Subject: Wall finishing robot for our interior crews

Hello,

We finish interior walls in new housing blocks. Good sprayers and sanders are hard to find, and overhead work wears them out. We want a mobile robot that sprays filler and paint on walls and can also carry a sanding head, with one operator looking after it. We would take 150 a year, run them ourselves and pay for every repair. Our mechanics must therefore be able to change worn or broken units with hand tools.

It should cover walls from 0.3 m above the floor to 3.0 m, and work its way along a wall without turning away from it. It has to pass doorways 850 mm wide and 2.0 m high. Floors are bare screed, up to 10 mm out of plane under the machine. Between rooms 0.4 m/s is enough. The site hoist limits it to 700 kg without material.

The arm must carry 10 kg, spray head included. Please end it in an ISO 9409-1-50-4-M6 flange so that other tools fit. Our sanding heads need 230 V at up to 6 A and a 38 mm dust hose connection.

We use water-based material only, up to 1.5 kg/L and about 1 Pa·s, at up to 3 L/min. One fill should be at least 50 L, and refilling or washing out must not mean reaching into the machine.

A charge must last 4 hours of work. Our other machines run on 48 V, and our charging points give 58 V at 30 A. Charging may take the night, 8 hours.

Plaster dust and paint mist are everywhere, and people walk through the rooms. The robot must stop before it drives into anyone, and nothing may drop if the power or a drive part fails.

We can pay about €75,000 a machine. Please tell us where that money pushes your choices.

Regards,
Head of plant, interior finishing

# The design

**Design decisions**

1. **What the wall asks of the machine.** The tool must serve 0.3 to 3.0 m, yet the machine must pass a 2.0 m door. The worst arm load is 10 kg held out straight. The worst floor load is the estimated 550 kg plus 50 L at 1.5 kg/L, together 625 kg.

2. **A lift under a short arm.** A long arm on a fixed shoulder 1.08 m up needs about 1.9 m of reach. Held level, 10 kg alone then loads the shoulder with 10 × 9.81 × 1.9 = 186 Nm, and a scissor lift sways under a side load. I choose 900 mm of lift under an arm with links of 600 and 560 mm.
   - Lift up: the shoulder axis is at 1,980 mm and the tool axis reaches 1,980 + 600 + 560 + 120 = 3,260 mm.
   - Lift down: the shoulder is at 1,080 mm, and the tool axis gets to 0.3 m up to 0.95 m ahead of it, with the last link pointing down.

3. **A mast that stays straight and holds the arm if the belt or the ball nut breaks.** Two 80 × 50 × 4 box posts carry 25 mm profile rails.
   - The outstretched arm tips the carriage with about 450 Nm. Over blocks 185 mm apart that is 450 / 0.185 / 2 = 1.2 kN a block. The posts lean about 450 × 1.1 / (210 GPa × 1.65e-6 m⁴) = 0.08°. A tilt sensor on the shelf lets the controller correct the arm's path.
   - About 65 kg hangs on the 25 × 10 ball screw, or 640 N. The drive is rated at 2,000 N, and at 250 mm/s that takes 500 W of the 750 W servo.
   - A belt joins servo and screw and could break. A second brake therefore sits on the screw itself: 2.5 Nm × 2π / 0.010 m = 1,570 N.
   - Both brakes hold only the screw, so a ball nut that lost its balls would let the carriage fall. A safety nut therefore lies under the ball nut's flange, on the same six screws. Its thread runs free in the balls' groove until the load settles on it; its three turns then carry the 640 N, about 210 N each. After that the screw and both nuts are changed.

4. **Moving along the wall on rough screed.** Two driven wheels with castors cannot move sideways, and the rollers of omnidirectional wheels clog with plaster. So all four 200 mm wheels are driven and steered.
   - Accelerating 625 kg at 0.75 m/s², with 3 % rolling drag, takes 650 N, or 16 Nm a wheel against 34 rated.
   - Turning a wheel on the spot takes about 0.8 × 1,530 N × 15 mm = 18 Nm against 55 rated.
   - Four rigid wheels would leave one in the air, and a spring on each would let the body nod as the arm moves. The rear pair shares a rocker with ±1.5° of travel: 450 mm × tan 1.5° = 11.8 mm.

5. **The price of the rocker.** The machine stands on a triangle. I estimate that a front wheel lifts at 1.6 m/s² folded, and at 0.7 m/s² with the lift up and the load out sideways. The controller allows 0.5 m/s and 0.75 m/s² only when folded, and 0.2 m/s and 0.3 m/s² at work. Stopping from 0.5 m/s takes 0.5² / (2 × 0.75) = 0.17 m, which the fields of two corner scanners allow for.

6. **An arm that our customer can repair.** A bought arm would be the largest item in the price and a closed unit to the mechanic. I build six joints from three cartridge sizes, each with motor, brake, 100:1 strain wave reducer and driver board.
   - Shoulder: with the tool turned outward, its centre lies about 1.37 m out. Tool 134, upper arm 38, forearm 52 and wrist 60 make about 284 Nm. I estimate the hoses on the arm at 2 kg, 0.7 m out, which adds 14 Nm. The 298 Nm are over the 280 rated and well under the 400 peak. The arm controller therefore holds the tool's centre no further out than (280 − 38 − 52 − 60 − 14) / (10 × 9.81) = 1.18 m; beyond that it may only pass. The brake holds 4 × 100 = 400 Nm.
   - Elbow: about 122 Nm against 140; its brake holds 2 × 100 = 200 Nm.
   - First wrist joint: about 25 Nm against 38, with a brake for 60. The other two carry less.
   - The base joint lifts nothing, but its bearing takes the whole arm's tipping moment, so it uses the shoulder's cartridge.
   - Motor check: 280 Nm at 120°/s is 586 W. At 75 % efficiency that is 780 W of the motor's 800.

7. **Paint that comes out to the operator.** A 304 stainless tank of 355 × 281 × 572 mm inside holds 57 L. It stands in a drip tray on slides that draw out 406 mm through the rear door. Filled with 50 L it comes to about 94 kg, and brimful to 105, on slides rated at 110. The suction line is 32 mm throughout: about 2.3 m at 3 L/min loses 4.5 kPa. A 16 mm line would lose sixteen times that, most of what the atmosphere can push.

8. **A battery low between the wheels.** The 48 V, 173 Ah pack stores 8.3 kWh and lies in a tray through the chassis plate, where its 75 kg helps stability. A 4 kW inverter runs a standard airless pump, a portable dust extractor and the sander's socket. Standard mains units suit the price and can be replaced anywhere.

9. **Keeping dust and mist out.** Cabinets are 1.5 mm sheet, which keeps the mass down. A filter fan holds the tower above room pressure, so it leaks outward. A cover closes the mast except for two slots with lip seals. The joints have sealed outputs and caps, under a cloth jacket that zips off.

10. **The arm's cables inside, hoses outside.** Power and bus run through the hollow joints. Paint and dust hoses wear and clog, so they hang outside in straps, with the head's own two cables. A slip ring in each steering axis spares the wheel's cable from twisting.

**How the pieces are made at 150 machines a year**

- Chassis plates, cabinets and doors: laser-cut, bent or rolled, welded and powder-coated. This needs no tools of its own, and it asks for constant thickness and simple bends.
- Tank and tray: the same in 304, pickled.
- Beams and posts: sawn box tube.
- Carriage back: milled after welding, so that weld distortion does not reach the rail blocks.
- Joint housings and elbow: sand-cast A356, then machined. At 150 to 450 of a size a year, a die-casting tool is hard to pay back.
- Motor cases, output cups and tool flange: turned 6061.
- Steering gears: turned and hobbed C45.
- Joint caps: moulded ABS with about 1° of draft.
- Hood and duct: sintered PA12, one of each per machine.
- Bought: motors, reducers, bearings, rails, screw, battery, pump, extractor, controllers, scanners and hoses.

**Assembly and service**

1. Weld the chassis. Fit the front wheel modules, the rocker with the rear ones, battery, skirt and deck.
2. Build the mast complete and bolt it to the deck.
3. Fit tray and tank, pump, electrical panels and inverter.
4. Lower the cabinets over them. Their feet are screwed to the beams through the gap between skirt and deck.
5. Fit carriage and mast cover, then join the arm from the foot outward. Plug the leads before closing the caps.
6. Fit jacket, head and hoses, then test.

Joints part at radial screws and spring pins. The battery comes out downward, so the machine rests on four stands for that job, with the skirt and its side stays off. Under a bare plate the stands could slip, so their 28 mm heads sit in laser-cut rings, 30 mm wide inside, welded beneath the ends of the chassis plate. If two stands carry the whole machine, each takes 550 × 9.81 / 2 = 2.7 kN, 22 mm outside the end beam. Over 80 mm of the 10 mm plate that is 45 MPa, against 235 for its steel. The sides stay open for a lift table, which must take the pack and its tray, 84 kg, before the tray's screws are loosened.

**Check against the brief**

- Wall from 0.3 to 3.0 m: met by geometry; the tool axis reaches from 0.3 to 3.26 m.
- Doorway: the body is met at 740 mm wide over its fittings and 1,766 mm high over the antenna. The folded arm is to be tested; its hose loop stands at roughly 1.87 m.
- Floor 10 mm out of plane: met, 11.8 mm.
- Travel at 0.4 m/s: met, 0.5 m/s folded.
- Moving along the wall: met; all wheels steer ±180°.
- 700 kg empty: estimated at 550 kg, to be weighed.
- 10 kg: met over the whole wall, missed for holding it at full reach without limit. At 0.3 m the tool axis lies at most 0.95 m ahead of the shoulder, and at 3.0 m at most √(1.16² − 0.90²) = 0.73 m. The tool's centre is 0.21 m further, at 1.16 and 0.94 m, within the 1.18 m that the arm controller lets it hold. The last 0.02 m rest on estimated weights, but 0.94 m serves the whole wall, and there the tool takes 0.94 × 98.1 = 92 Nm of the 116 that the arm leaves it. At the full 1.37 m the shoulder needs about 298 Nm against 280 rated, which it can give for short times only.
- Tool flange: met, four M6 on a 50 mm circle round a 31.5 mm recess.
- 230 V at 6 A: met; the head's socket and its branch are both rated at 6 A.
- 38 mm hose connection: met at the duct's spigot for the hose and at its forward opening for the sanding head. The duct's 31 mm bore would not take a 38 mm spigot, so it opens into a socket 38.5 mm wide and 16 mm deep. How a sanding head seals in it is to be tested.
- 50 L a fill: met, 57 L. The tray holds about 3 L of drips, not a burst tank.
- Refilling and washing out without reaching in: met; drawn out, the tank stands 13 mm clear of the rear face.
- 3 L/min at 1 Pa·s: to be tested. The 8 mm pressure hose costs 0.5 MPa a metre, and the head's short 5 mm whip 3.3.
- 4 hours: missed for sanding at full load. Sander and extractor take 230 × 6 + 1,200 = 2,580 W, which empties the pack in 3.2 h before any losses. The pack must grow beyond 10.3 kWh, or the customer must confirm a lower average for the sander. Spraying is to be tested; the average draw must stay below 2.1 kW.
- Overnight charge: met, 173 / 30 = 5.8 h.
- Stopping for people: 0.17 m of braking by calculation, to be tested. The reaction time of scanner and controller adds 0.05 m for each 0.1 s at 0.5 m/s; it must be worked out and added to the fields.
- Nothing drops: met by calculation for a power cut, a broken lift belt or a broken ball nut. Missed for a broken joint reducer, because the brake sits on the motor side of it. Every joint but the base one needs a sprung pawl that locks its output to its housing when motor and output no longer turn together. Its room in the housing, its release and the blow that it must take have to be worked out. The pawls' catch must be tested with 10 kg at full reach; they load the shoulder, elbow and first wrist joint further, so their torques must be worked out again, and with them the arm controller's 1.18 m, which leaves the shoulder only 2 Nm to spare at 1.16 m and 24 Nm at 0.94 m.
- Repair with hand tools: to be tested.
- One operator: not shown; a site trial must cover filling, head changes and charging.
- Plaster dust and paint mist: to be tested.
- €75,000: not costed. Our own arm in three joint sizes, sheet metal, sand castings and standard mains units serve it.

The model that follows doesn't have the output pawls yet. I will not release it before they are in.

design.py (build123d, millimetres) builds the pieces and their assembly, and ends with product, the parts list, where each made piece names the folder of its shop programs. Its other words: bodies: what moves as one, the first standing still; joins: how the copies of a body hold; joints: a tree, each at 0 in the pose drawn; stops: copies that meet at the end of a range; couples: gears, screws, belts and cables; rolls: how it runs on the floor; cables: drawn only; order: each copy with the way it comes from, and how far; show: about six seconds of the product at work; along: threaded on before the wire is fixed; bends: pressed aside as the other moves; yearly: how many are made in a year; spec: the ratings, loads, sizes and flows of such a product; drives: what moves each axis; tools: tool points with their payload. Part 1 of 6:

FILE: design.py
"""Wall finishing robot: steered base, cabinets, lift, jacketed six-axis arm and spray head."""

import math
from collections import defaultdict
from functools import cache
from itertools import combinations
from types import SimpleNamespace as Sizes

from build123d import *


def polar(r, degrees):
    return r * math.cos(math.radians(degrees)), r * math.sin(math.radians(degrees))


def corners(x, y):
    return [(x, y), (-x, y), (-x, -y), (x, -y)]


# ---- Base: +x is toward the wall, and the low right side is -y
HALF_L, HALF_W, CORNER = 480, 360, 50
SKIRT_Z, SKIRT_T, LEDGE_Z, LEDGE_W, ARCH_W, ARCH_TOP = 50, 2, 313, 54, 430, 155
SKIRT_SCREW, SIDE_SCREW_Z, END_SCREW_Z = 33, 176, 75
STAY_T, STAY_R, STAY_LEG, STAY_HOLES = 6, 10, 44, [(-25, 34), (25, 34)]  # the skirt's stays
LEDGE_SCREWS = [(26, -340), (360, -340), (462, -255), (462, -35)]
CHASSIS_Z, CHASSIS_INSET = 303, 6
STAND_SEATS, STAND_SEAT = corners(447, 180), (30, 44, 12)  # rings that centre the heads of four stands while the battery is out
BEAM_W, BEAM_H, BEAM_WALL, SIDE_BEAM_Y, END_BEAM_X, CROSS_BEAM_X = 40, 70, 4, 285, 405, 185
SIDE_BEAM, END_BEAM, CROSS_BEAM = (-425, 345), (-225, 265), (-265, 265)  # two corners stay open for the scanners
DECK_Z, DECK_T, DECK_INSET = LEDGE_Z + BEAM_H, 8, 12
FLOOR = DECK_Z + DECK_T
SIDE_BEAM_SCREWS, BUSH_D, BUSH_H, BUSH_SINK = (-405, -100, 300), 16, 12, 21
WHEEL_WAYS, BATTERY_LEADS, WAY_D = [(330, -170), (-235, -238)], [(-130, 238), (-70, 238)], 40  # cable ways in the deck
CONE_H, CONE_BORE = 30, 22  # their grommets stand above whatever runs over the deck and off its edge, and are tied round the cables
RIM_D, RIM_Z, RIM_INSET = 20, 381, 2.2
SCANNER = (HALF_L - CORNER, CORNER - HALF_W)
SCANNER_D, SCANNER_SCREWS = 76, [(-52, 20), (-20, 52)]
BATTERY_HALF, BATTERY_Z, TRAY_T, TRAY_BOLTS, BATTERY_BOLTS = (160, 255), (160, 365), 4, corners(120, 287), corners(120, 200)

# ---- Wheel modules
WHEELS = {"front left": (300, 225), "front right": (300, -225), "rear left": (-300, 225), "rear right": (-300, -225)}
WHEEL_D, WHEEL_W, HUB_D, HUB_WEB, HUB_CIRCLE = 200, 60, 170, (-16, -6), 60
MODULE_Z, MODULE_BOLTS, SLEW_H, SLEW_BORE, SLEW_D, SLEW_CIRCLES, STEER_WAY = 283, corners(100, 60), 15, 55, 120, (65, 105), 42
SLEW_SHOULDERS, SLEW_RELIEF = (77, 93), 1.5  # RU85: its rings are flush, so the gear bears inside the first diameter only, and the plate outside the second
# A slip ring hangs in the steering axis: its body's diameter and height over the plate, and its flange. A rubber bush in the fork turns its rotor's stub, and puts no side load on it
RING_BODY, RING_FLANGE, RING_CIRCLE, RING_STUB, RING_BUSH, RING_WAY = (40, 20), (62, 3), 52, 20, 28, 70
MODULE, BACKLASH, GEAR_TEETH, PINION_TEETH, GEAR_Z, GEAR_W, PINION_ANGLE, STEER_SHAFT, STEER_CIRCLE = 2, 0.12, 90, 18, 244, 16, 244, 14, 70
PINION_AT = polar(MODULE * (GEAR_TEETH + PINION_TEETH) / 2, PINION_ANGLE)
FORK_T, FORK_X, FORK_R, DRIVE_D, DRIVE_CIRCLE, KEY_W, KEY_OUT = 10, 60, 65, 90, 104, 5, 2
MODULE_TOP, MODULE_HALF, WASHER_M8 = MODULE_Z + 12, (116, 78), (8.4, 16, 1.6)
# The rear wheels share a rocker, which keeps all four on a floor that is up to 12 mm out of plane; the chassis plate is its last stop
ROCKER_WAIST, ROCKER_Z, ROCKER_PIN, ROCKER_BUSH, LUG_T, LUG_R, THRUST = (80, 45), 255, 16, 22, 20, 22, 3
# The lugs' thrust faces are milled after welding. Shims take up what the welds leave of the gap, to 0.2 of end play
LUG_GAP, FACING, FACING_TOP, END_PLAY = 5, 1, ROCKER_Z + 17, 0.2
PIVOT_X, SHIM_T = ROCKER_WAIST[0] + LUG_GAP, LUG_GAP + 2 * FACING - THRUST - END_PLAY / 2
# A cellular polyurethane spring on each end of the rocker stands through the chassis plate and presses on the side beam, squeezed by 2 mm when level
SPRINGS_AT, SPRING_D, SPRING_H, SPRING_WAY = [(40, -SIDE_BEAM_Y), (40, SIDE_BEAM_Y)], 25, 20, 38
ROCKER_HALF = WHEELS["rear left"][1] + MODULE_HALF[1]
ROCK = round(math.degrees((CHASSIS_Z - MODULE_TOP) / ROCKER_HALF), 1)

# ---- Cabinets
# Laser-cut edges are rounded 0.3 before the coat: hatches, lamp niche and latch cams are tumbled, the rest is brushed in the flat; they are drawn square
SKIN, BEND, GAP = 1.5, 1.5, 2
BODY_Z, LOW_TOP, SIDE_TOP, TOWER_TOP = FLOOR + 1, 895, 1285, 1750
SIDE_END, TOWER_END, CHANNEL, TOWER_CORNER, TOWER_SEAM, LID_SEAM, MAST_GAP = -72, 75, 110, 40, -62, 190, 102
POCKET_X, POCKET_Y = 255, -205  # the cable chain sinks in here
WELL, WELL_Z, WELL_HOLES = (-410, -95, -335, -135), 1000, [(-385, -347), (-115, -347), (-385, -123), (-115, -123)]
HOSE_SLOT = (-288, -228, 1085, 1185)  # the dust hose's way out of the well and the side cabinet
WELL_SOCKET_AT, GLAND_H = (-114, 1265), 16  # the vacuum's socket in the well's far wall; the height of the glands in the cable ports
CABLE_WAY, HOSE_WAY, WAY_R = (-345, -235, 590, 710), (122, 202, 520, 830), 15  # out of the side cabinet and the tower's front
ROOF_WAY, ROOF_LAP, CHARGER_AT = (-200, 25, -75, 75), 16, (-60, 480)  # over the lift's belt, and in the far side
HATCH_X, HATCH_Y, HATCH_Z = 308, -222, (377, 510)
LIGHT_Z, LONG_LIGHT, SHORT_LIGHT = (478, 498), (112, 98), (87, 72)  # how far a strip runs from the corner, along the side and along the end
RANGER_X, RANGER_W, RANGER_H = (-367, 253), 56, 36
# name: hinge edge of the opening at half height, the way to the latch, the way in, width, height
DOORS = {"Side door": ((-25, -HALF_W, 696), (1, 0, 0), (0, 1, 0), 435, 332), "Rear door": ((-HALF_L, -226, 822), (0, 1, 0), (1, 0, 0), 362, 836),
         "Upper door": ((-HALF_L, -47, 1505), (0, 1, 0), (1, 0, 0), 341, 396), "Far door": ((110, HALF_W, 696), (1, 0, 0), (0, -1, 0), 300, 332),
         "Switch door": ((-418, HALF_W, 790), (1, 0, 0), (0, -1, 0), 468, 500)}
DOOR_SWING, DOOR_LIP, PIVOT, LATCH_IN, LATCH_W, LATCH_H, CAM_Y, CAM_T, CAM_WASHER = 109, 14, (14, 10), 45, 28, 112, 20, 3, (5.3, 15, 1.2)
KEEPER_X, KEEPER_H, KEEPER_Y, HINGE_PIN = (-8, 1, 15), 60, CAM_Y - 0.6, 8  # the keeper's tip, root and heel
NICHE, NICHE_DEPTH = (179, 268, -312, -194), 70  # the rear lamp's, in its door
LAMP_AT, LAMP_D, LAMP_LEAD = (130, -318), 72, 22
# Air comes in through the filter fan in the tower's far side, which keeps the tower above the room's pressure. One fan blows it on into the drives' cabinet,
# which it leaves by the gaps and by slots toward the channel; another draws it over the pump
FAN_AT, VENT_AT, PUMP_FAN_AT, FAN_W, FAN_H, FAN_SCREW = (-283, 500), (365, 770), (160, -75), 120, 38, 52.5  # in the side cabinet's front wall, the near cabinet's wall and the far door
INLET_AT, INLET_W, INLET_CUT, INLET_SCREW, INLET_MOTOR = (-300, 1190), 255, 223, 120, 172
SPEAKER_AT, SPEAKER_W, SPEAKER_SCREW = (-376, 1690), 82, 33
STOP_AT, OUTLET_AT, SOCKETS_AT, PORTS_AT, PORT_D = (-376, 1613), (-110, 1626), [(-120, 1543), (-100, 1319)], [(-187, 1702), (-110, 1700)], 32
HANDLE_X, HANDLE_Z, HANDLE_D, HANDLE_OUT, ANTENNA_AT, PANEL_HOLE, STEM = (-368, -246), 1536, 6, 24, (-402, -20), 22.3, 16
# Each foot of a cabinet has a tongue that drops through the deck, and is screwed to a beam from the waist
FOOT_W, FOOT_T, FOOT_LEG, FOOT_REACH, FOOT_SCREW_Z = 30, 4, 34, HALF_W - SKIN - SIDE_BEAM_Y - BEAM_W / 2, 362
FEET = {"Rear shell": [((-120, -HALF_W), 0), ((-290, -HALF_W), 0), ((-HALF_L, -250), -90), ((-HALF_L, 178), -90), ((50, HALF_W), 180)],
        "Near shell": [((-50, -HALF_W), 0), ((180, -HALF_W), 0), ((HALF_L, -178), 90)], "Far shell": [((120, HALF_W), 180), ((290, HALF_W), 180), ((HALF_L, 250), 90)],
        "Hatch": [((326, -HALF_W), 0), ((-326, HALF_W), 180)]}

MAST_X, CHEEK_X, WEB_X, BACK_TOP = -26, 82, 88, -140  # the carriage's back runs inside the tower and its web outside; only the cheeks pass the mast cover
BACK_STOCK, BACK_PROUD = 2, 3  # the back's seats are milled after welding, and stand clear of the cheeks for the cutter
COVER_HALF, COVER_Z, LINTEL, COVER_SCREW_Y, COVER_LUG_T = 92, (FLOOR + 13, 1705), 1668, (35, 70), 8
COVER_T, COVER_FLANGE, GLIDE_D, GLIDE_H, GLIDES_AT = 2, 8, 20, 10, [(y, z) for y in (-25, 25) for z in (-153, -400)]  # the glides run 1 mm behind the cover, 2 mm proud of the screw heads
LIP_ROOT, LIP_TIP, LIP_T, LIP_RAMP = (48, 57), (67.5, 73.5), 1, 60  # a slot seal: x of its glued foot, and of its tip when it lies on the cover or on a cheek
SHELF_Z, STROKE, SHELF_HALF, SHELF_DEPTH, SHELF_T, CHEEK_T, UPRIGHT_X, UPRIGHT_H = 1500, (-600, 300), 100, 70, 10, 6, 147, 417
POST_X, POST_Y, POST_W, MAST_Z, HEAD_Z, PLATE_T, CAP_SCREWS = (-54.5, 25.5), 65, 50, FLOOR + 12, 1660, 12, (-35, 5)
MAST_BOLTS, MAST_SCREWS = corners(CROSS_BEAM_X, 70), [(-110, 70), (-110, -70), (120, 70), (120, -70)]
SEAT_X, RAIL_Z, RAIL_LENGTH, RAIL_PITCH, BACK_X = 40, 415, 1240, 60, 80
BLOCK_Z, BLOCK_HOLES, BLOCK_THREAD, NUT_Z, NUT_FLANGE, NUT_CIRCLE, NUT_BOLTS = (-190, -375), corners(17.5, 17.5), 8, (-210, -170), 12, 51, corners(22, 10)
BACK_SEATS, BACK_CLAMPS, CLAMP_HOLE = ((-UPRIGHT_H, -325), (-240, BACK_TOP)), [(y, z - 282) for y, z in corners(75, 20)], 8.5  # it is screwed to the mill's table between its seats
SCREW_D, SCREW_LEAD, JOURNAL, SUPPORT_PILOT, SUPPORT_CIRCLE, BUFFER_D, BUFFER_H, BUFFER_POST = 25, 10, 20, 57, 70, 30, 30, 50
SAFETY_NUT = (10, 30, 38)  # its flange, its length and the diameter of its hub
TOP_SUPPORT, LOW_SUPPORT, LOW_RACE = (22, 30, 12), (11, 9, 4.5), 14  # FK20 and FF20: flange, pilot, and the metal under the screw heads
SERVO_X, BRIDGE_Z, BRIDGE_T, SERVO_CIRCLE, BRIDGE_SCREWS = -108.3, 1696, 4, 90, corners(22, 70)  # a 400-5M belt
BRAKE_SPACER, BRAKE_SPACERS, BRAKE_PLATE_T, BRAKE_D, BRAKE_H, BRAKE_CIRCLE, BRAKE_BORE = 15, corners(42, 24), 6, 76, (32, 44), 66, 22  # on the screw itself, with its encoder on top
PULLEY_Z, PULLEY_TEETH, PULLEY_BORES, PULLEY_HUBS, HUB_H, BELT_W, BELT_PITCH = 1708, (24, 48), (19, 15), (32, 38), 10, 15, 5
WIDE_KEY = (6, 2.5)  # DIN 6885 on shafts over 17, the servo's and the brake's: its width, and how far it stands out
PULLEY_KEYS = (WIDE_KEY, (KEY_W, KEY_OUT))
GUARD_X, GUARD_HALF, GUARD_GAP, SPACER_H, SPACERS_AT = (-160, 46), 57, 6, 65, [(-48, -45), (-48, 45)]  # over the belt
LIMITS_Z, STAY_SCREWS = (1635, 500), [(-85, 292), (-55, 292)]
CHAIN_X, CHAIN_Y, CHAIN_T, CHAIN_TOP, CHAIN_FIXED_Z, CHAIN_LOOP_Z, CHAIN_PITCH = (-25, 202), (-195, -120), 38, (1628, 1502), 1440, 1135, 40
BRACKET_H, BRACKET_T, BRACKET_HOLES = 44, 3, ((22, 46), (35, 65))
TILT_AT, TILT, TILT_SCREWS = (160, -72), (34, 40, 17), [(0, -14), (0, 14)]  # the sensor on the shelf, by which the controller levels the arm's paths

# ---- Equipment under the covers
# The barrel is a 57 L tank. Lance, return and level sensor stay in its welded top, and a loose lid with a seal shuts the wide opening behind them.
# It stands in a drip tray that draws right out through the rear door, where it is filled, or uncoupled, lifted off and washed
BARREL_AT, BARREL_HALF, BARREL_R, BARREL_Z = (-266, -32), (179, 142), 20, (416, 991)
FILLER, FILLER_R, LID_LAP, LID_SEAL, BREATHER, LID_HANDLE = (-155, 85, -115, 115), 30, 12, 2, 4, (120, 48, 8)  # the handle's width, height and rod
GRIP_Z, GRIP_W, GRIP_OUT, GRIP_D, GRIP_PIVOT = 940, 120, 50, 10, 8  # the handles fold flat to pass the door, and swing out 38 clear of their knuckles
DRIP_Z, DRIP_H, DRIP_PLAY, DRIP_KNEE, DRIP_FLARE, TRAY_STOP = BARREL_Z[0] - SKIN, 200, 3, 82, 17, (3, 200, 20)  # the tray flares out over its slides
DRIP_X = (-BARREL_HALF[0] - DRIP_FLARE - SKIN, BARREL_HALF[0] + DRIP_PLAY + SKIN)
SLIDE, SLIDE_TRAVEL, SLIDE_SCREWS, RUNNER_T, RUNNER_SCREWS = (356, 19, 76), 406, (-130, 0, 130), 4, (-110, 110)  # length, width, height
SLIDE_MEMBERS, SLIDE_THREAD = [(0, SLIDE[2] / 2), (7.6, 32), (11, 22)], 7.5  # the back and the half height of each member
LEVEL_AT, SUCTION_AT, RETURN_AT, LANCE = (122, -50), (138, 100), (138, 35), 555
# The suction side is 32 wide throughout, behind a coarse strainer: paint of 1 Pa s loses 6 kPa in it at 3.7 L/min. The fine filter follows the pump
SUCTION_BORE, SUCTION_D, LANCE_TOP, PUMP_INLET = 32, 40, 40, (185, 40, 110)  # the pump's inlet bend: its reach, and the heights of its run and its hose tail
PUMP_AT, PUMP_FEET, FILTER_AT, FILTER_FEET = (250, 198), corners(115, 72), (200, 312), [(-40, 0), (40, 0)]  # both behind the far door
VACUUM_AT, VACUUM, VACUUM_INLET = (sum(WELL[:2]) / 2, sum(WELL[2:]) / 2), (305, 190, 235), (-23, 118)  # it stands loose on the well's floor
PANEL_Y, PANEL_T, PANEL_X, PANEL_STEP, SWITCH_Y, PANEL_SCREWS = 312, 4, (-420, 33), 1080, 212, [(x, 184) for x in (-360, -140, 0)]  # its lower part shields switchgear and inverter from the paint
INVERTER_AT, INVERTER = (-259, 790), (270, 440, 110)  # it stands upright behind the switch door, draws its air from below and has its terminals on top
RACK_Y, RACK_X, RACK_STEP, RACK_TOP, RACK_SCREWS, EARTH_AT, EAR, EAR_T = -215, (-55, 290, 405), 515, 870, [(-40, -236), (274, -236)], (90, -325), 14, 3
# name: width, height, depth, and the middles of its copies; behind the upper door, the switch door and the side door
PANEL_UNITS = {"Arm controller": (260, 170, 110, [(-288, 1560)]), "Converter": (65, 125, 115, [(-105, 1530)]), "Computer": (200, 150, 70, [(-318, 1370)]), "Network switch": (45, 120, 90, [(-180, 1370)]),
               "Safety controller": (45, 100, 115, [(-115, 1370)]), "IO module": (70, 100, 70, [(-40, 1370)])}
SWITCH_UNITS = {"Isolator": (60, 70, 80, [(-86, 650)]), "Fuse": (40, 90, 45, [(-30, 650)]), "Precharge": (36, 60, 40, [(13, 650)]),
                "Contactor": (70, 70, 75, [(-80, 800), (-4, 800)]), "Distributor": (140, 110, 50, [(-42, 950)])}
RACK_UNITS = {"Wheel servo drive": (36, 130, 85, [(x, z) for z in (615, 778) for x in (344, 384)]), "Lift servo drive": (36, 130, 85, [(304, 778)]), "Mains box": (160, 120, 85, [(132, 740)])}

# ---- Arm
ARM_X = 370  # J1 ahead of the middle of the base
POSE = (-25, 1, 115, 76, 70, -4)
TRAVEL = (175, 175, 160, 175, 175, 175)
SHOULDER_Z, UPPER_ARM, FOREARM = 180, 600, 560
RATIO, LEAD_ANGLE, NOTCH_ANGLE, NOTCH_R = 100, 18, -30, 3.5  # the motor's leads pass the brake seat in a notch, between a brake screw and a post
# The middles of the sockets on the driver boards
BIG_SOCKETS = {"Power in": [(28.5, y) for y in (5, 14.5, 24)], "Power out": [(28.5, -y) for y in (5, 14.5, 24)], "Wrist": [(2, -24)], "Motor": [(-1, 37)],
               "Bus in": [(-42, 12)], "Bus out": [(-42, -12)], "Brake": [(8, -43)], "Encoder": [(-5, -43)]}
SMALL_SOCKETS = {"Power in": [(20, 3)], "Power out": [(20, -4.5)], "Motor": [(-1, 30)], "Bus in": [(-28, 10)], "Bus out": [(-28, -10)], "Brake": [(7, -31)], "Encoder": [(-4.5, -31)]}
MEGA_FIT_PEGS = {"Power in": (5.6, 3.5), "Power out": (5.6, 3.5), "Motor": (-8.2, 5.6)}  # the pegs that key these sockets to the board
# Joint cartridges: z runs out of the output, from the housing's front face
BIG_CORE = dict(core="Big", shaft=35, shaft_bore=24, race=47, tube=20, tube_bore=18, steady=27, brake=66, brake_h=20, brake_screw="M3x30", brake_circle=57, post_circle=74, board=100, board_hole=22, bundle=11,
                ring=44, spigot=92, pipe=100, pipe_bore=72, grip=20, pin=6, pins=8, dowel=8, out_circle=60, out_bolt=6, out_screw="M6x16", pin_screw="M6x12 button", branch=68, length=132, floor=8,
                cap=173, notch=(20, 7), case_flange=5, dowel_length=16, plug_h=26, arch=9, sockets=BIG_SOCKETS)
# Torque: rated is at most the motor's through 100:1 at 75 %, peak is the driver's limit; both stay within the reducer's average and repeated-peak ratings
LARGE = Sizes(name="Large", barrel=150, gear=142, gear_h=42, gear_ring=112, circle=132, bolt=5, bolt_length=50, out_bolts=12, throat=118, case=112, stator=104, rotor=63, stack=26,
              seat=112, neck=28, shoulder=80, cap_r=25, size=32, watts=800, torque=(280, 400), holder="Big", hold=4, speed=120, grams=(2500, 850, 250), **BIG_CORE)
MEDIUM = Sizes(name="Medium", barrel=122, gear=110, gear_h=34, gear_ring=88, circle=102, bolt=4, bolt_length=40, out_bolts=8, throat=94, case=90, stator=82, rotor=54, stack=34,
               seat=90, neck=28, shoulder=64, cap_r=20, size=25, watts=600, torque=(140, 200), holder="Medium", hold=2, speed=180, grams=(1200, 600, 220), **BIG_CORE)
SMALL = Sizes(name="Small", barrel=92, gear=80, gear_h=27, gear_ring=64, circle=74, bolt=3, bolt_length=30, out_bolts=8, throat=68, case=64, stator=57, rotor=37, stack=16,
              seat=67, neck=20, shoulder=48, cap=130, cap_r=15, size=17, watts=170, torque=(38, 55), holder="Small", hold=0.6, speed=180, grams=(480, 160, 45),
              core="Small", shaft=25, shaft_bore=15, race=37, tube=12, tube_bore=10, steady=18, brake=51, brake_h=15, brake_screw="M3x20", brake_circle=44, post_circle=61, board=74, board_hole=14, bundle=7,
              ring=36, spigot=68, pipe=76, pipe_bore=50, grip=15, pin=5, pins=6, dowel=6, out_circle=40, out_bolt=4, out_screw="M4x12", pin_screw="M5x10 button", branch=50, length=102, floor=7,
              notch=(10, 5), case_flange=3, dowel_length=12, plug_h=17.6, arch=5.5, sockets=SMALL_SOCKETS)
JOINT_SIZES = (LARGE, MEDIUM, SMALL)
JOINTS = (LARGE, LARGE, MEDIUM, SMALL, SMALL, SMALL)
BARREL_WALL, GEAR_BOLTS, RACE_W, STEADY_W, HEAD_ROOM, CAP_LAP, CAP_WALL, WAVE_W, BOARD_FLAT, BOARD_T = 6, 12, 7, 4, 6, 10, 3, 9, 6, 1.6
SEAL_H, SEAL_LIP, OUTPUT_GAP, O_RING, WASHER_H, WASHER_GAP = 3.2, 0.33, 0.5, 2, 0.8, 0.6  # the 3.53 cord of the X-ring and the wave washer are squeezed
GLAND, GEAR_PILOT, GEAR_PLAY, READ_HEAD, AIR_GAP = (1.2, 2.8), 10, 0.04, (1.6, 5), 0.6  # the O-ring's step; the reducer's length and play in its seat; the encoder head's plate and height
# Each end that a seal passes has a lead-in by ISO 3601-2: its angle, its length on a ring's seat and in a cap's mouth, and the radius of its edges
RAMP_ANGLE, SEAT_RAMP, CAP_RAMP, RAMP_R = 20, 1, 2, 0.3
RAMP_TAPER = 2 * math.tan(math.radians(RAMP_ANGLE))  # on the diameter
for j in JOINT_SIZES:
    j.ledge = -j.gear_h - j.case_flange  # the housing's face under the motor case
    j.ledge_end = j.ledge - 2 * j.bolt - 3
    j.race_z = -j.gear_h - 2  # front of the front bearing
    j.stator_z = j.race_z - RACE_W - 4
    j.seat_z = j.stator_z - j.stack - 2  # front of the brake seat
    j.case_end = j.seat_z - 8
    j.brake_z = j.case_end - 4
    j.ring_z = j.brake_z - j.brake_h - 1
    j.shaft_end = j.ring_z - 5
    j.board_z = j.ring_z - 14
    j.post_z = j.board_z + READ_HEAD[1]
    j.tail = j.post_z + AIR_GAP  # the encoder rings face their head here
    j.mouth = j.floor + j.grip  # rim of the output cup
    j.step = j.barrel - 3  # under the cap
    j.room = j.barrel - 2 * BARREL_WALL
ELBOW_SHOULDER, ELBOW_BRANCH, ELBOW_BACK = 43, 50, -43
FOOT_D, FOOT_H, FOOT_CIRCLE, FOOT_PLUG_Z, PLUG_THREAD = 190, 34, 170, 17, 20
FOOT_DOWEL_HOLE, FOOT_SLOT_L, FOOT_SLOT_DEPTH = 8.05, 10, 16  # the front dowel places the foot in a hole, and the rear one clocks it in a radial slot
FOOT_TOP = SHOULDER_Z - LARGE.branch - LARGE.mouth
SHOULDER_OFFSET = LARGE.shoulder + LARGE.mouth + LARGE.branch
ELBOW_OFFSET = MEDIUM.branch + MEDIUM.mouth + ELBOW_SHOULDER
WRIST = SMALL.shoulder + SMALL.mouth + SMALL.branch
FLANGE_Z, FLANGE_D, FLANGE_RECESS, FLANGE_CIRCLE = 50, 63, 31.5, 50  # ISO 9409-1-50-4-M6
FLANGE_SINK = 7  # the heads of its own screws
FLANGE_DRILL, FLANGE_WEB = SMALL.tube - 1, (9, 42)  # no cable passes the flange, so a web between its two bores shuts the arm

# ---- Jacket: a tube of cloth on each link, from cuff to cuff. x runs along the link and +y faces the next one.
# Rows: a point of the inner seam, a point of the outer seam, half height, fullness (2 is round), depth of the folds
CLOTH, FOLD_STEP, FACETS = 1.5, 14, 12
JACKETS = {
    "Shoulder": [(36, 96.5, 36, -128, 126, 2.1, 0), (58, 93, 72, -122, 120, 2.2, 6), (78, 89, 140, -114, 114, 2.3, 10), (89, 86, 215, -120, 122, 2.4, 11), (95, 86, 278, -90, 120, 2.7, 6),
                 (98, 87, 292.8, -35, 114, 3.5, 0), (100, 89, 292.8, 25, 102, 3.6, 0), (101.5, 92, 286, 72, 86, 2.7, 2), (102, 96.5, 258, 96.5, 78, 2, 0)],
    "Upper arm": [(78, 78, -78, 78, 78, 2, 0), (79, 71, -86, 48, 85, 2.1, 3), (82, 66, -96, 0, 93, 2.2, 7), (87, 63, -97, -74, 95, 2.5, 6), (91, 62, -66, -109, 95, 3.2, 2), (96, 61, 0, -116, 93, 4.4, 0),
                  (102, 61, 64, -109, 80, 4, 1), (116, 60, 112, -82, 66, 2.4, 6), (160, 57, 160, -57, 57, 2, 0), (200, 57, 200, -57, 57, 2, 0), (260, 60, 260, -60, 60, 2, 2), (345, 58, 345, -58, 58, 2, 2),
                  (415, 52, 415, -52, 52, 2, 0), (445, 52, 445, -52, 52, 2, 0), (498, 58, 500, -74, 64, 2.2, 6), (514, 60, 545, -116, 70, 3, 6), (521, 60, 600, -122, 77, 3.3, 4),
                  (526, 61, 656, -114, 76, 2.7, 3), (530, 63, 672, -76, 74, 2.3, 4), (533, 66, 672, 0, 72, 2.1, 4), (534.5, 71, 669, 48, 69, 2, 2), (535, 78, 665, 78, 65, 2, 0)],
    "Forearm": [(65, 57.5, -65, 57.5, 65, 2, 0), (67, 51, -68, 15, 67, 2.1, 5), (71, 48, -66, -32, 69, 2.3, 7), (76, 47, -44, -56, 70, 2.5, 7), (82, 46, 10, -60, 72, 2.6, 9), (90, 46, 72, -58, 70, 2.4, 10),
                (125, 47, 125, -52, 54, 2, 3), (200, 47, 200, -49, 51, 2, 2), (272, 39.8, 272, -39.8, 39.8, 2, 0), (308, 39.8, 308, -39.8, 39.8, 2, 0), (390, 47, 390, -50, 52, 2, 2), (465, 46, 465, -56, 56, 2.1, 4),
                (491, 45, 512, -90, 64, 3, 8), (499, 45, 560, -96, 69, 3.2, 7), (504, 46, 604, -90, 68, 2.7, 5), (508, 48, 620, -55, 66, 2.4, 7), (510, 51, 620, 0, 63, 2.2, 7), (511, 57.5, 609, 57.5, 49, 2, 0)],
    "Wrist": [(-57.5, 48.1, -57.5, -48.1, 48.1, 2, 0), (-55, 48.1, -48, -53, 56, 2, 1), (-52, 48.4, -15, -72, 86, 2.2, 5), (-48.5, 49.3, 55, -72, 92, 2.4, 11), (-46, 50.5, 92, -48, 82, 2.7, 7), (-44.5, 52.5, 96, 0, 72, 3, 6),
              (-42.6, 55, 88, 45, 58, 2.9, 4), (-42.4, 58, 52, 54, 44, 2.1, 0), (-42.3, 61.5, 42.3, 61.5, 42.3, 2, 0)],
    "Hand": [(-51, 48.1, -51, -48.1, 48.1, 2, 0), (-49.8, 48.1, -36, -57, 53, 2, 1), (-48, 48.4, 5, -70, 66, 2.2, 8), (-46.2, 49.3, 62, -78, 73, 2.4, 8), (-45, 50.5, 98, -62, 76, 2.7, 7), (-44, 52.5, 102, 0, 74, 3, 7),
             (-42.6, 55, 96, 42, 62, 2.9, 4), (-42.4, 58, 52, 54, 44, 2.1, 0), (-42.3, 61.5, 42.3, 61.5, 42.3, 2, 0)]}
# Each strap binds the hoses to its link: its place along the link, the jacket's radius there, and x, y and radius of the wrapped leads and of the dust hose
STRAPS = [("Lower strap", "Upper arm", 180, 57, (-69, 30, 16), (-102, 18, 21)), ("Upper strap", "Upper arm", 430, 52, (-64, 28, 16), (-97, 17, 21)),
          ("Forearm strap", "Forearm", 290, 39.8, (-42, -42, 20), (-20, -68, 27))]
CUFF_CORD, CUFF_Y = 2.3, 60.4  # a stretched cord in the cuffs of wrist and hand
STRAP_W, STRAP_T, PAD = 14, 2, (50, 20, 5.8)  # the pad holds the shoulder's jacket on its cap

# ---- Tool heads: z runs out of the tool flange, y is the head's top
COUPLING_D, COUPLING_SOCKET, COUPLING_Z, LOCK_Z, ADAPTER_NECK, ADAPTER_Z, ADAPTER_CIRCLE = 80, 62, (10, 34), 26, 56, (17, 48, 60), 42
HOOD_W, HOOD_TOP, HOOD_BOTTOM, HOOD_Z, HOOD_WALL, FRAME_T = 88, 80, -140, (57, 155), 3, 4
HOOD_SCREWS, GUN_Y, GUN_SCREWS, EYE_Y, EYE_H, UNIONS_Z = [(-28, 39), (28, 39)], -48, [(-14, -56), (14, -56)], 38, 26, (88, 128)
DUCT_D, DUCT_Z, DUCT_Y, DUCT_SCREW = 38, 20, (-70, -125), 42
HOSE_D, WRAP_D, UNION_IN, SANDER_X = 40, 30, 14, 38
PAINT_HOSE_D, WHIP_D = 14, 10  # both for 25 MPa: DN8 through the chain and the wrap, in whose end it is coupled to the head's DN5 whip


# ==== Sketches, patterns and features
CUT = Mode.SUBTRACT
UP, DOWN = (Align.CENTER, Align.CENTER, Align.MIN), (Align.CENTER, Align.CENTER, Align.MAX)
PX, NX, PY, NY, PZ, NZ = (1, 0, 0), (-1, 0, 0), (0, 1, 0), (0, -1, 0), (0, 0, 1), (0, 0, -1)
FLIP, HALF_TURN = Rot(180, 0, 0), Rot(0, 0, 180)
PITCH = {3: 0.5, 4: 0.7, 5: 0.8, 6: 1, 8: 1.25, 10: 1.5}
CLEAR = {3: 3.4, 4: 4.5, 5: 5.5, 6: 6.6, 8: 9, 10: 11}
SLIP, BOND, FLOAT, LEAD = 0.06, 0.04, 0.02, 0.5  # play of a pilot, a glued seat and a floating bearing; a lead-in chamfer
TIGHT, BEARING_FIT, DRIVE_FIT = 0.02, 0.015, 0.04  # interference of a dowel, a bearing (m5) and a hub that drives


def facing(at, way):
    """A place whose z axis points that way."""
    return Plane(at, x_dir=PY if abs(way[0]) > 0.9 else Vector(PX) - Vector(way) * way[0], z_dir=way).location


def spots(points, z, way=PZ):
    return [facing((x, y, z), way) for x, y in points]


def bolt_circle(count, diameter, z, start=0, way=PZ):
    return spots([polar(diameter / 2, start + 360 * k / count) for k in range(count)], z, way)


def around(count, diameter, z, start=0):
    """Places on a cylinder, looking outward."""
    return [Rot(0, 0, start + 360 * k / count) * facing((diameter / 2, 0, z), PX) for k in range(count)]


def within(frame, places):
    return [frame * place for place in places]


def outline(*points):
    """A closed sketch through (x, y) or (x, y, corner radius)."""
    with BuildSketch(mode=Mode.PRIVATE) as sketch:
        Polygon(*[p[:2] for p in points], align=None)
        for radius in {p[2] for p in points if len(p) > 2 and p[2]}:
            fillet([sketch.vertices().sort_by_distance((*p[:2], 0))[0] for p in points if p[2:] == (radius,)], radius)
    return sketch.sketch


def window(x0, x1, y0, y1, r=0):
    return outline((x0, y0, r), (x1, y0, r), (x1, y1, r), (x0, y1, r))


def strip(t, *path):
    """The edge of a bent sheet: the metal lies left of the path, whose corners are (x, y, inside radius)."""
    points = [Vector(*p[:2]) for p in path]
    lefts = [Vector(PZ).cross(b - a).normalized() for a, b in zip(points, points[1:])]
    right, left = [], []
    for p, point, a, b in zip(path, points, lefts[:1] + lefts, lefts + lefts[-1:]):
        inner, turn = point + (a + b) * (t / (1 + a.dot(b))), a.cross(b).Z
        right.append((point.X, point.Y, p[2] + t * (turn > 0) if len(p) > 2 else 0))
        left.append((inner.X, inner.Y, p[2] + t * (turn < 0) if len(p) > 2 else 0))
    return outline(*right, *left[::-1])


def profile(*points):
    """The half section of a round piece through (diameter, z) or (diameter, z, chamfer)."""
    plain, path = [Vector(p[0] / 2, p[1]) for p in points], []
    for k, (p, here) in enumerate(zip(points, plain)):
        path += [here + (other - here).normalized() * p[2] for other in (plain[k - 1], plain[(k + 1) % len(plain)])] if len(p) > 2 else [here]
    return Plane.XZ * outline(*[(p.X, p.Y) for p in path])


def rounded(*points):
    """The same with corner radii."""
    return Plane.XZ * outline(*[(d / 2, *rest) for d, *rest in points])


def plan(z):
    return Plane.XY.offset(z)


def side(y):
    """Sketch x and z at that y; it extrudes toward -y."""
    return Plane.XZ.offset(-y)


def end(x):
    """Sketch y and z at that x; it extrudes toward +x."""
    return Plane.YZ.offset(x)


def block(x0, x1, y0, y1, z0, z1, mode=Mode.ADD):
    with Locations(((x0 + x1) / 2, (y0 + y1) / 2, (z0 + z1) / 2)):
        Box(abs(x1 - x0), abs(y1 - y0), abs(z1 - z0), mode=mode)


def boss(places, d, height):
    with Locations(*places):
        Cylinder(d / 2, height, align=UP)


def drill(places, d, depth):
    with Locations(*[place * Pos(0, 0, 0.2) for place in places]):
        Cylinder(d / 2, depth + 0.2, align=DOWN, mode=CUT)


def tap(places, d, depth):
    """Blind threads, with the tap drill two pitches deeper."""
    drill(places, d, depth)
    drill(places, round(d - PITCH[d], 1), depth + 2 * PITCH[d])


def involute(module, teeth, backlash):
    """A spur gear's outline, 20 degrees, with a tooth on +x."""
    pitch = module * teeth / 2
    base, tip, root = pitch * math.cos(math.radians(20)), pitch + module, pitch - 1.25 * module
    roll = lambda r: math.degrees(math.tan(a := math.acos(min(base / r, 1))) - a)
    half = lambda r: 90 / teeth - math.degrees(backlash / 2 / pitch) + roll(pitch) - roll(r)
    start = max(base, root)
    radii = (start, (start + tip) / 2, tip)
    with BuildSketch(mode=Mode.PRIVATE) as sketch:
        edges = []
        for k in range(teeth):
            at = 360 * k / teeth
            for way in (-1, 1):
                edges.append(Edge.make_three_point_arc(*[polar(r, at + way * half(r)) for r in radii]))
                edges += [Edge.make_line(polar(root, at + way * half(start)), polar(start, at + way * half(start)))] if start > root else []
            edges.append(Edge.make_three_point_arc(*[polar(tip, at + way * half(tip)) for way in (-1, 0, 1)]))
            edges.append(Edge.make_three_point_arc(*[polar(root, at + a) for a in (half(start), 180 / teeth, 360 / teeth - half(start))]))
        add(Face(Wire(edges)))
    return sketch.sketch


# ==== Standard parts
def make_ring(bore, outer, width):
    """A stator, rotor, magnet ring, seal, washer or strap."""
    with BuildPart() as part:
        revolve(profile((bore, 0), (outer, 0), (outer, width), (bore, width)), Axis.Z)
    return part.part


def make_race(bore, outer, width, inner):
    """One ring of a ball bearing."""
    track, back, half = bore + 0.32 * (outer - bore) + 0.1 * (not inner), bore if inner else outer, 1 + 0.03 * inner
    with BuildPart() as part:
        revolve(profile((back, 0), (track, 0), (track, width / 2 - half), (track - 1, width / 2 - half), (track - 1, width / 2 + half), (track, width / 2 + half), (track, width), (back, width)), Axis.Z)
    return part.part


def make_screw(d, length, button=False):
    """ISO 4762 or ISO 7380."""
    head, high, key = ({3: (5.7, 1.65, 2), 4: (7.6, 2.2, 2.5), 5: (9.5, 2.75, 3), 6: (10.5, 3.3, 4)} if button else
                       {3: (5.5, 3, 2.5), 4: (7, 4, 3), 5: (8.5, 5, 4), 6: (10, 6, 5), 8: (13, 8, 6), 10: (16, 10, 8)})[d]
    crown = [(head, high / 4), (head * 0.6, high)] if button else [(head, high)]
    with BuildPart() as part:
        revolve(profile((0, -length), (d, -length), (d, 0), (head, 0), *crown, (0, high)), Axis.Z)
        with BuildSketch(plan(high)):
            RegularPolygon(key / 2, 6, major_radius=False)
        extrude(amount=-0.55 * high, mode=CUT)
    return part.part


def make_set_screw(d, length):
    with BuildPart() as part:
        Cylinder(d / 2, length, align=DOWN)
        with BuildSketch():
            RegularPolygon(d / 4, 6, major_radius=False)
        extrude(amount=-d / 2, mode=CUT)
    return part.part


def make_tapping_screw():
    with BuildPart() as part:
        revolve(profile((0, -13), (0.8, -13), (4.2, -9.6), (4.2, 0), (8, 0), (8, 2), (5.2, 3.5), (0, 3.5)), Axis.Z)
    return part.part


def make_pin(d, length):
    with BuildPart() as part:
        Cylinder(d / 2, length, align=UP)
    return part.part


def make_spring_pin(j):
    d, length = j.dowel + DRIVE_FIT, j.dowel_length
    with BuildPart() as part:
        revolve(profile((j.dowel / 2, 0), (d, 0, LEAD), (d, length, LEAD), (j.dowel / 2, length)), Axis.Z)
    return part.part


def make_nut(d, flats, high):
    with BuildPart() as part:
        with BuildSketch():
            RegularPolygon(flats / 2, 6, major_radius=False)
            Circle(d / 2, mode=CUT)
        extrude(amount=high)
    return part.part


def make_spacer(d, flats, length, stud, depth):
    """Hexagon spacer, male and female."""
    with BuildPart() as part:
        with BuildSketch():
            RegularPolygon(flats / 2, 6, major_radius=False)
        extrude(amount=length)
        boss([FLIP], d, stud)
        drill([Pos(0, 0, length)], d, depth)
    return part.part


def make_o_ring(bore, cord):
    with BuildPart() as part:
        Torus((bore + cord) / 2, cord / 2)
    return part.part


# ==== Chassis
def quarters(points):
    return [(x * u, y * v) for u, v in corners(1, 1) for x, y in points]


def module_frame(wheel):
    x, y = WHEELS[wheel]
    return Pos(x, y) * Rot(0, 0, 180 * (y < 0))


def make_chassis_plate():
    x, y = HALF_L - CHASSIS_INSET, HALF_W - CHASSIS_INSET
    with BuildPart() as part:
        extrude(plan(CHASSIS_Z) * window(-x, x, -y, y, CORNER - CHASSIS_INSET), LEDGE_Z - CHASSIS_Z)
        extrude(plan(CHASSIS_Z) * window(-BATTERY_HALF[0] - 2, BATTERY_HALF[0] + 2, -BATTERY_HALF[1] - 2, BATTERY_HALF[1] + 2, 6), 10, mode=CUT)
        for wheel in WHEELS:
            frame = module_frame(wheel)
            extrude(frame * Pos(*PINION_AT, CHASSIS_Z) * window(-34, 34, -166, 36, 6), 10, mode=CUT)  # for the steering servo
            if "front" in wheel:
                drill(within(frame, spots(MODULE_BOLTS, LEDGE_Z)), 8, 10)
            drill([frame * Pos(0, 0, LEDGE_Z)], RING_WAY, 10)
        drill(within(REAR_AXLE, spots(SPRINGS_AT, LEDGE_Z)), SPRING_WAY, 10)
        drill(spots(TRAY_BOLTS, LEDGE_Z), 8, 10)
        drill(spots(quarters(LEDGE_SCREWS), LEDGE_Z), 5, 10)
        drill([place for _, frame in STAYS for place in within(frame, spots(STAY_HOLES, CHASSIS_Z, NZ))], 6, 10)
    return part.part


SIDE_FEET = sorted({x if y < 0 else -x for feet in FEET.values() for (x, y), turn in feet if turn % 180 == 0})
END_FEET = sorted({y if x > 0 else -y for feet in FEET.values() for (x, y), turn in feet if turn % 180})
BEAMS = {"Side beam": (SIDE_BEAM, SIDE_BEAM_SCREWS, SIDE_FEET), "End beam": (END_BEAM, [0], END_FEET), "Cross beam": (CROSS_BEAM, [y for _, y in MAST_BOLTS[1:3]], [])}


def make_beam(span, screws, feet):
    """Box tube along x, drilled for the bushes that hold the deck and tapped for the cabinets' feet."""
    with BuildPart() as part:
        extrude(end(span[0]) * window(-BEAM_W / 2, BEAM_W / 2, 0, BEAM_H, 6), span[1] - span[0])
        extrude(end(span[0]) * window(BEAM_WALL - BEAM_W / 2, BEAM_W / 2 - BEAM_WALL, BEAM_WALL, BEAM_H - BEAM_WALL, 2), span[1] - span[0], mode=CUT)
        drill(spots([(x, 0) for x in screws], BEAM_H), BUSH_D, BEAM_WALL)
        with Locations(*[(x, 0, BEAM_H) for x in screws]):  # takes the weld, which is dressed flush
            Cone(BUSH_D / 2, BUSH_SINK / 2, (BUSH_SINK - BUSH_D) / 2, align=DOWN, mode=CUT)
        if feet:
            drill([facing((x, -BEAM_W / 2, FOOT_SCREW_Z - LEDGE_Z), NY) for x in feet], 6, BEAM_WALL)
    return part.part


def make_beam_bush():
    with BuildPart() as part:
        Cylinder(BUSH_D / 2, BUSH_H, align=DOWN)
        drill([Location()], 8, BUSH_H)
    return part.part


def both_ends(places):
    return places + within(HALF_TURN, places)


def foot_frames(owner):
    return [Pos(*at) * Rot(0, 0, turn) * Pos(0, SKIN, FLOOR) for at, turn in FEET[owner]]


def runner_frames():
    """On the deck at both sides of the drip tray, under the back of each slide; y points to the tray."""
    return within(Pos(*BARREL_AT), both_ends([Pos(0, -BARREL_HALF[1] - DRIP_PLAY - SKIN - SLIDE[1], FLOOR)]))


def runner_bolts(z):
    return spots([(x, 30) for x in RUNNER_SCREWS], z)


def ranger_frames():
    return both_ends([Pos(x, -HALF_W, FLOOR) for x in RANGER_X])


STAYS = [(piece, frame) for piece, seam in (("Side stay", Pos(0, SKIRT_T - HALF_W)), ("End stay", Pos(HALF_L - SKIRT_T, 0) * Rot(0, 0, 90))) for frame in both_ends([seam])]
RANGER_SCREWS = [(-RANGER_W / 2 - 7, 30), (RANGER_W / 2 + 7, 30)]
DECK_BOLTS = both_ends(spots([(x, -SIDE_BEAM_Y) for x in SIDE_BEAM_SCREWS] + [(END_BEAM_X, 0)], FLOOR))


def make_deck():
    x, y, (sx, sy), r = HALF_L - DECK_INSET, HALF_W - DECK_INSET, SCANNER, SCANNER_D / 2 + 2
    with BuildPart() as part:
        extrude(plan(DECK_Z) * window(-x, x, -y, y, CORNER - DECK_INSET), DECK_T)
        for turn in both_ends([Location()]):
            extrude(turn * (plan(DECK_Z) * outline((sx - r, -HALF_W), (HALF_L, -HALF_W), (HALF_L, sy + r), (sx - r, sy + r, r))), DECK_T, mode=CUT)
        drill(DECK_BOLTS + spots(MAST_BOLTS, FLOOR), CLEAR[8], DECK_T)
        drill(spots(WHEEL_WAYS + BATTERY_LEADS, FLOOR), WAY_D, DECK_T)
        drill(spots(MAST_SCREWS, FLOOR), 8, DECK_T)
        for frame in [frame for owner in FEET for frame in foot_frames(owner)]:
            extrude(frame * window(-FOOT_W / 2 - 1, FOOT_W / 2 + 1, FOOT_REACH - 2 * FOOT_T - 1, FOOT_REACH + 1.5, 1), -DECK_T, mode=CUT)
        drill([frame * place for frame in runner_frames() for place in runner_bolts(0)] + spots(PANEL_SCREWS + RACK_SCREWS + [EARTH_AT], FLOOR)
              + within(Pos(*PUMP_AT), spots(PUMP_FEET, FLOOR)) + within(Pos(*FILTER_AT), spots(FILTER_FEET, FLOOR)), 6, DECK_T)
        drill(both_ends(within(Pos(*SCANNER), spots(SCANNER_SCREWS, FLOOR))) + [frame * place for frame in ranger_frames() for place in spots(RANGER_SCREWS, 0)], 4, DECK_T)
    return part.part

RIM_PATH = [(RIM_INSET - HALF_L, -HATCH_Y - GAP), (RIM_INSET - HALF_L, RIM_INSET - HALF_W), (HATCH_X - GAP, RIM_INSET - HALF_W)]


def make_rim():
    with BuildPart() as part:
        with BuildLine(plan(RIM_Z)) as path:
            FilletPolyline(*RIM_PATH, radius=CORNER - RIM_INSET)
        with BuildSketch(Plane((*RIM_PATH[0], RIM_Z), z_dir=NY)):
            Circle(RIM_D / 2)
            Circle(RIM_D / 2 - 2, mode=CUT)
        sweep(path=path.line)
    return part.part


RIM_ENDS = [facing((*RIM_PATH[0], RIM_Z), PY), facing((*RIM_PATH[2], RIM_Z), PX)]


def make_rim_plug():
    with BuildPart() as part:
        revolve(profile((0, -12), (RIM_D - 3.6, -12, 1), (RIM_D - 3.6, 0), (RIM_D, 0), (RIM_D, 1.5, 1), (0, 1.5)), Axis.Z)
    return part.part


SKIRT_SCREWS = [facing((SKIRT_SCREW, -HALF_W, SIDE_SCREW_Z), NY), facing((HALF_L, -SKIRT_SCREW, END_SCREW_Z), PX)]


def make_skirt(mirrored=False):
    rise = ARCH_TOP - SKIRT_Z
    radius = (ARCH_W ** 2 / 4 + rise ** 2) / (2 * rise)
    with BuildPart() as part:
        extrude(plan(SKIRT_Z) * strip(SKIRT_T, (0.5, -HALF_W), (HALF_L, -HALF_W, CORNER - SKIRT_T), (HALF_L, -0.5)), LEDGE_Z - SKIRT_Z)
        drill([facing((0, -HALF_W, ARCH_TOP - radius), NY)], 2 * radius, SKIRT_T)
        drill(SKIRT_SCREWS, CLEAR[5], SKIRT_T)
        if mirrored:
            mirror(about=Plane.YZ, mode=Mode.REPLACE)
    return part.part


def make_ledge():
    x, y = HALF_L - LEDGE_W, LEDGE_W - HALF_W
    with BuildPart() as part:
        extrude(outline((0.5, -HALF_W), (HALF_L, -HALF_W, CORNER), (HALF_L, -0.5), (x, -0.5), (x, y), (0.5, y)), SKIRT_T)
        drill(spots(LEDGE_SCREWS, SKIRT_T), CLEAR[5], SKIRT_T)
    return part.part


def seam_screws(y, z):
    return [facing((x, y, z), NY) for x in (-SKIRT_SCREW, SKIRT_SCREW)]


def make_stay(z):
    """It hangs from the chassis and holds two quarters of the skirt at that height"""
    half = SKIRT_SCREW + 12
    with BuildPart() as part:
        extrude(end(-half) * strip(STAY_T, (STAY_LEG, CHASSIS_Z), (0, CHASSIS_Z, STAY_R), (0, z - 12)), 2 * half)
        drill(spots(STAY_HOLES, CHASSIS_Z), CLEAR[6], STAY_T)
        drill(seam_screws(0, z), 5, STAY_T)
    return part.part


def make_battery_tray():
    y, z, lip = BATTERY_HALF[1] + 11, BATTERY_Z[0] - TRAY_T, CHASSIS_Z - TRAY_T
    with BuildPart() as part:
        extrude(end(-BATTERY_HALF[0]) * strip(TRAY_T, (-y - 40, lip), (-y, lip, 5), (-y, z, 5), (y, z, 5), (y, lip, 5), (y + 40, lip)), 2 * BATTERY_HALF[0])
        drill(spots(TRAY_BOLTS, CHASSIS_Z) + spots(BATTERY_BOLTS, BATTERY_Z[0]), CLEAR[8], TRAY_T)
    return part.part


def make_battery():
    x, y = BATTERY_HALF
    with BuildPart() as part:
        extrude(plan(BATTERY_Z[0]) * window(-x, x, -y, y, 8), BATTERY_Z[1] - BATTERY_Z[0])
        boss(spots(BATTERY_LEADS, BATTERY_Z[1]), 26, 12)  # sealed glands of its two leads, whose plugs pass the deck's grommets
        drill(spots(BATTERY_BOLTS, BATTERY_Z[0], NZ), 8, 15)
    return part.part


def make_scanner():
    with BuildPart() as part:
        revolve(profile((0, 320), (SCANNER_D, 320, 2), (SCANNER_D, 330), (SCANNER_D - 12, 332), (SCANNER_D - 8, 372), (SCANNER_D, 372), (SCANNER_D, 445, 4), (0, 445)), Axis.Z)
        extrude(plan(FLOOR) * outline((0, 0), (0, 40), (-18, 64, 5), (-64, 18, 5), (-40, 0)), 5)
        drill(spots(SCANNER_SCREWS, FLOOR + 5), CLEAR[4], 5)
    return part.part


# ==== Wheel module
SLEW_Z, AXLE = MODULE_Z - SLEW_H, facing((0, 0, WHEEL_D / 2), PX)


def steer_screws(z, way=NZ):
    return bolt_circle(4, STEER_CIRCLE, z, 45, way)


def slew_bolts(ring, z, way=NZ):
    return bolt_circle(8, SLEW_CIRCLES[ring], z, 22.5, way)


def ring_screws(z):
    return bolt_circle(3, RING_CIRCLE, z, 90)


def module_holes(frame, relieved):
    drill([frame * Pos(0, 0, MODULE_TOP)], STEER_WAY, PLATE_T)
    if relieved:
        drill([frame * Pos(0, 0, MODULE_Z) * FLIP], SLEW_SHOULDERS[1], SLEW_RELIEF)
    drill(within(frame, ring_screws(MODULE_TOP)), 4, PLATE_T)
    drill([frame * Pos(*PINION_AT, MODULE_TOP)], 50.4, PLATE_T)
    drill(within(frame * Pos(*PINION_AT), steer_screws(MODULE_Z)), CLEAR[5], PLATE_T)
    drill(within(frame, slew_bolts(1, MODULE_Z)), 5, PLATE_T)


def make_module_plate(relieved=True):
    x, y = MODULE_HALF
    with BuildPart() as part:
        extrude(plan(MODULE_Z) * outline((-x, y, 12), (-x, -y, 12), (-88, -140, 12), (-6, -140, 12), (x, -y, 12), (x, y, 12)), PLATE_T)
        drill(spots(MODULE_BOLTS, MODULE_TOP), CLEAR[8], PLATE_T)
        module_holes(Location(), relieved)
    return part.part


def make_module_pad():
    """It sets a front module as low as the rocker."""
    y = MODULE_BOLTS[0][1]
    with BuildPart() as part:
        extrude(plan(MODULE_TOP) * window(-14, 14, -y - 14, y + 14, 6), CHASSIS_Z - MODULE_TOP)
        drill(spots([(0, -y), (0, y)], CHASSIS_Z), CLEAR[8], CHASSIS_Z - MODULE_TOP)
    return part.part


REAR_AXLE = Pos(WHEELS["rear left"][0], 0)
PIVOT_SCREW = facing((LUG_T / 2, 0, ROCKER_Z - LUG_R), NZ)


def make_rocker(relieved=True):
    x, (neck, y) = MODULE_HALF[0], ROCKER_WAIST
    half = [(x, -ROCKER_HALF, 12), (x, -y - 50, 30), (neck, -y, 30), (neck, y, 30), (x, y + 50, 30), (x, ROCKER_HALF, 12)]
    with BuildPart() as part:
        extrude(plan(MODULE_Z) * outline(*half, *[(-u, -v, r) for u, v, r in half]), PLATE_T)
        for frame in both_ends([Pos(0, WHEELS["rear left"][1])]):
            module_holes(frame, relieved)
        drill(spots(SPRINGS_AT, MODULE_TOP), 6, PLATE_T)
    return part.part


def lug(half, top):
    """A plate from x = 0 that hangs from that height and holds the rocker's pin."""
    low = ROCKER_Z - LUG_R
    extrude(end(0) * outline((-half, top), (-half, top - 8), (-LUG_R, low, 15), (LUG_R, low, 15), (half, top - 8), (half, top)), LUG_T)


def make_rocker_lug(machined=True):
    with BuildPart() as part:
        lug(85, MODULE_Z)
        if machined:
            block(LUG_T - FACING, LUG_T, -HALF_W, HALF_W, 0, FACING_TOP, CUT)
            drill([facing((LUG_T, 0, ROCKER_Z), PX)], ROCKER_BUSH, LUG_T)
    return part.part


def make_pivot_lug(machined=True):
    with BuildPart() as part:
        lug(36, CHASSIS_Z)
        if machined:
            block(0, FACING, -HALF_W, HALF_W, 0, FACING_TOP, CUT)
            drill([facing((LUG_T, 0, ROCKER_Z), PX)], ROCKER_PIN + FLOAT, LUG_T)
            drill([PIVOT_SCREW], 6, LUG_R)
    return part.part


def make_rocker_bush():
    bore, outer, tail = ROCKER_PIN + SLIP, ROCKER_BUSH + DRIVE_FIT, THRUST - LUG_T
    with BuildPart() as part:
        revolve(profile((bore, tail, LEAD), (outer, tail, LEAD), (outer, 0), (ROCKER_BUSH + 6, 0), (ROCKER_BUSH + 6, THRUST), (bore, THRUST, LEAD)), Axis.Z)
    return part.part


def make_rocker_spring():
    with BuildPart() as part:
        revolve(profile((0, -10), (6, -10), (6, 0), (SPRING_D, 0), (SPRING_D, SPRING_H, 2), (0, SPRING_H)), Axis.Z)
    return part.part


def make_rocker_pin():
    half = PIVOT_X + LUG_T
    with BuildPart() as part:
        revolve(profile((0, -half), (ROCKER_PIN, -half, 1), (ROCKER_PIN, half, 1), (0, half)), Axis.Z)
    return part.part


def make_slew_outer():
    with BuildPart() as part:
        revolve(profile((85.2, SLEW_Z), (SLEW_D, SLEW_Z), (SLEW_D, MODULE_Z), (85.2, MODULE_Z)), Axis.Z)
        drill(slew_bolts(1, SLEW_Z), CLEAR[5], SLEW_H)
        drill(slew_bolts(1, SLEW_Z), 9.5, 5.5)
    return part.part


def make_slew_inner():
    with BuildPart() as part:
        revolve(profile((SLEW_BORE, SLEW_Z), (85, SLEW_Z), (85, MODULE_Z), (SLEW_BORE, MODULE_Z)), Axis.Z)
        drill(slew_bolts(0, SLEW_Z), 5, SLEW_H)
    return part.part
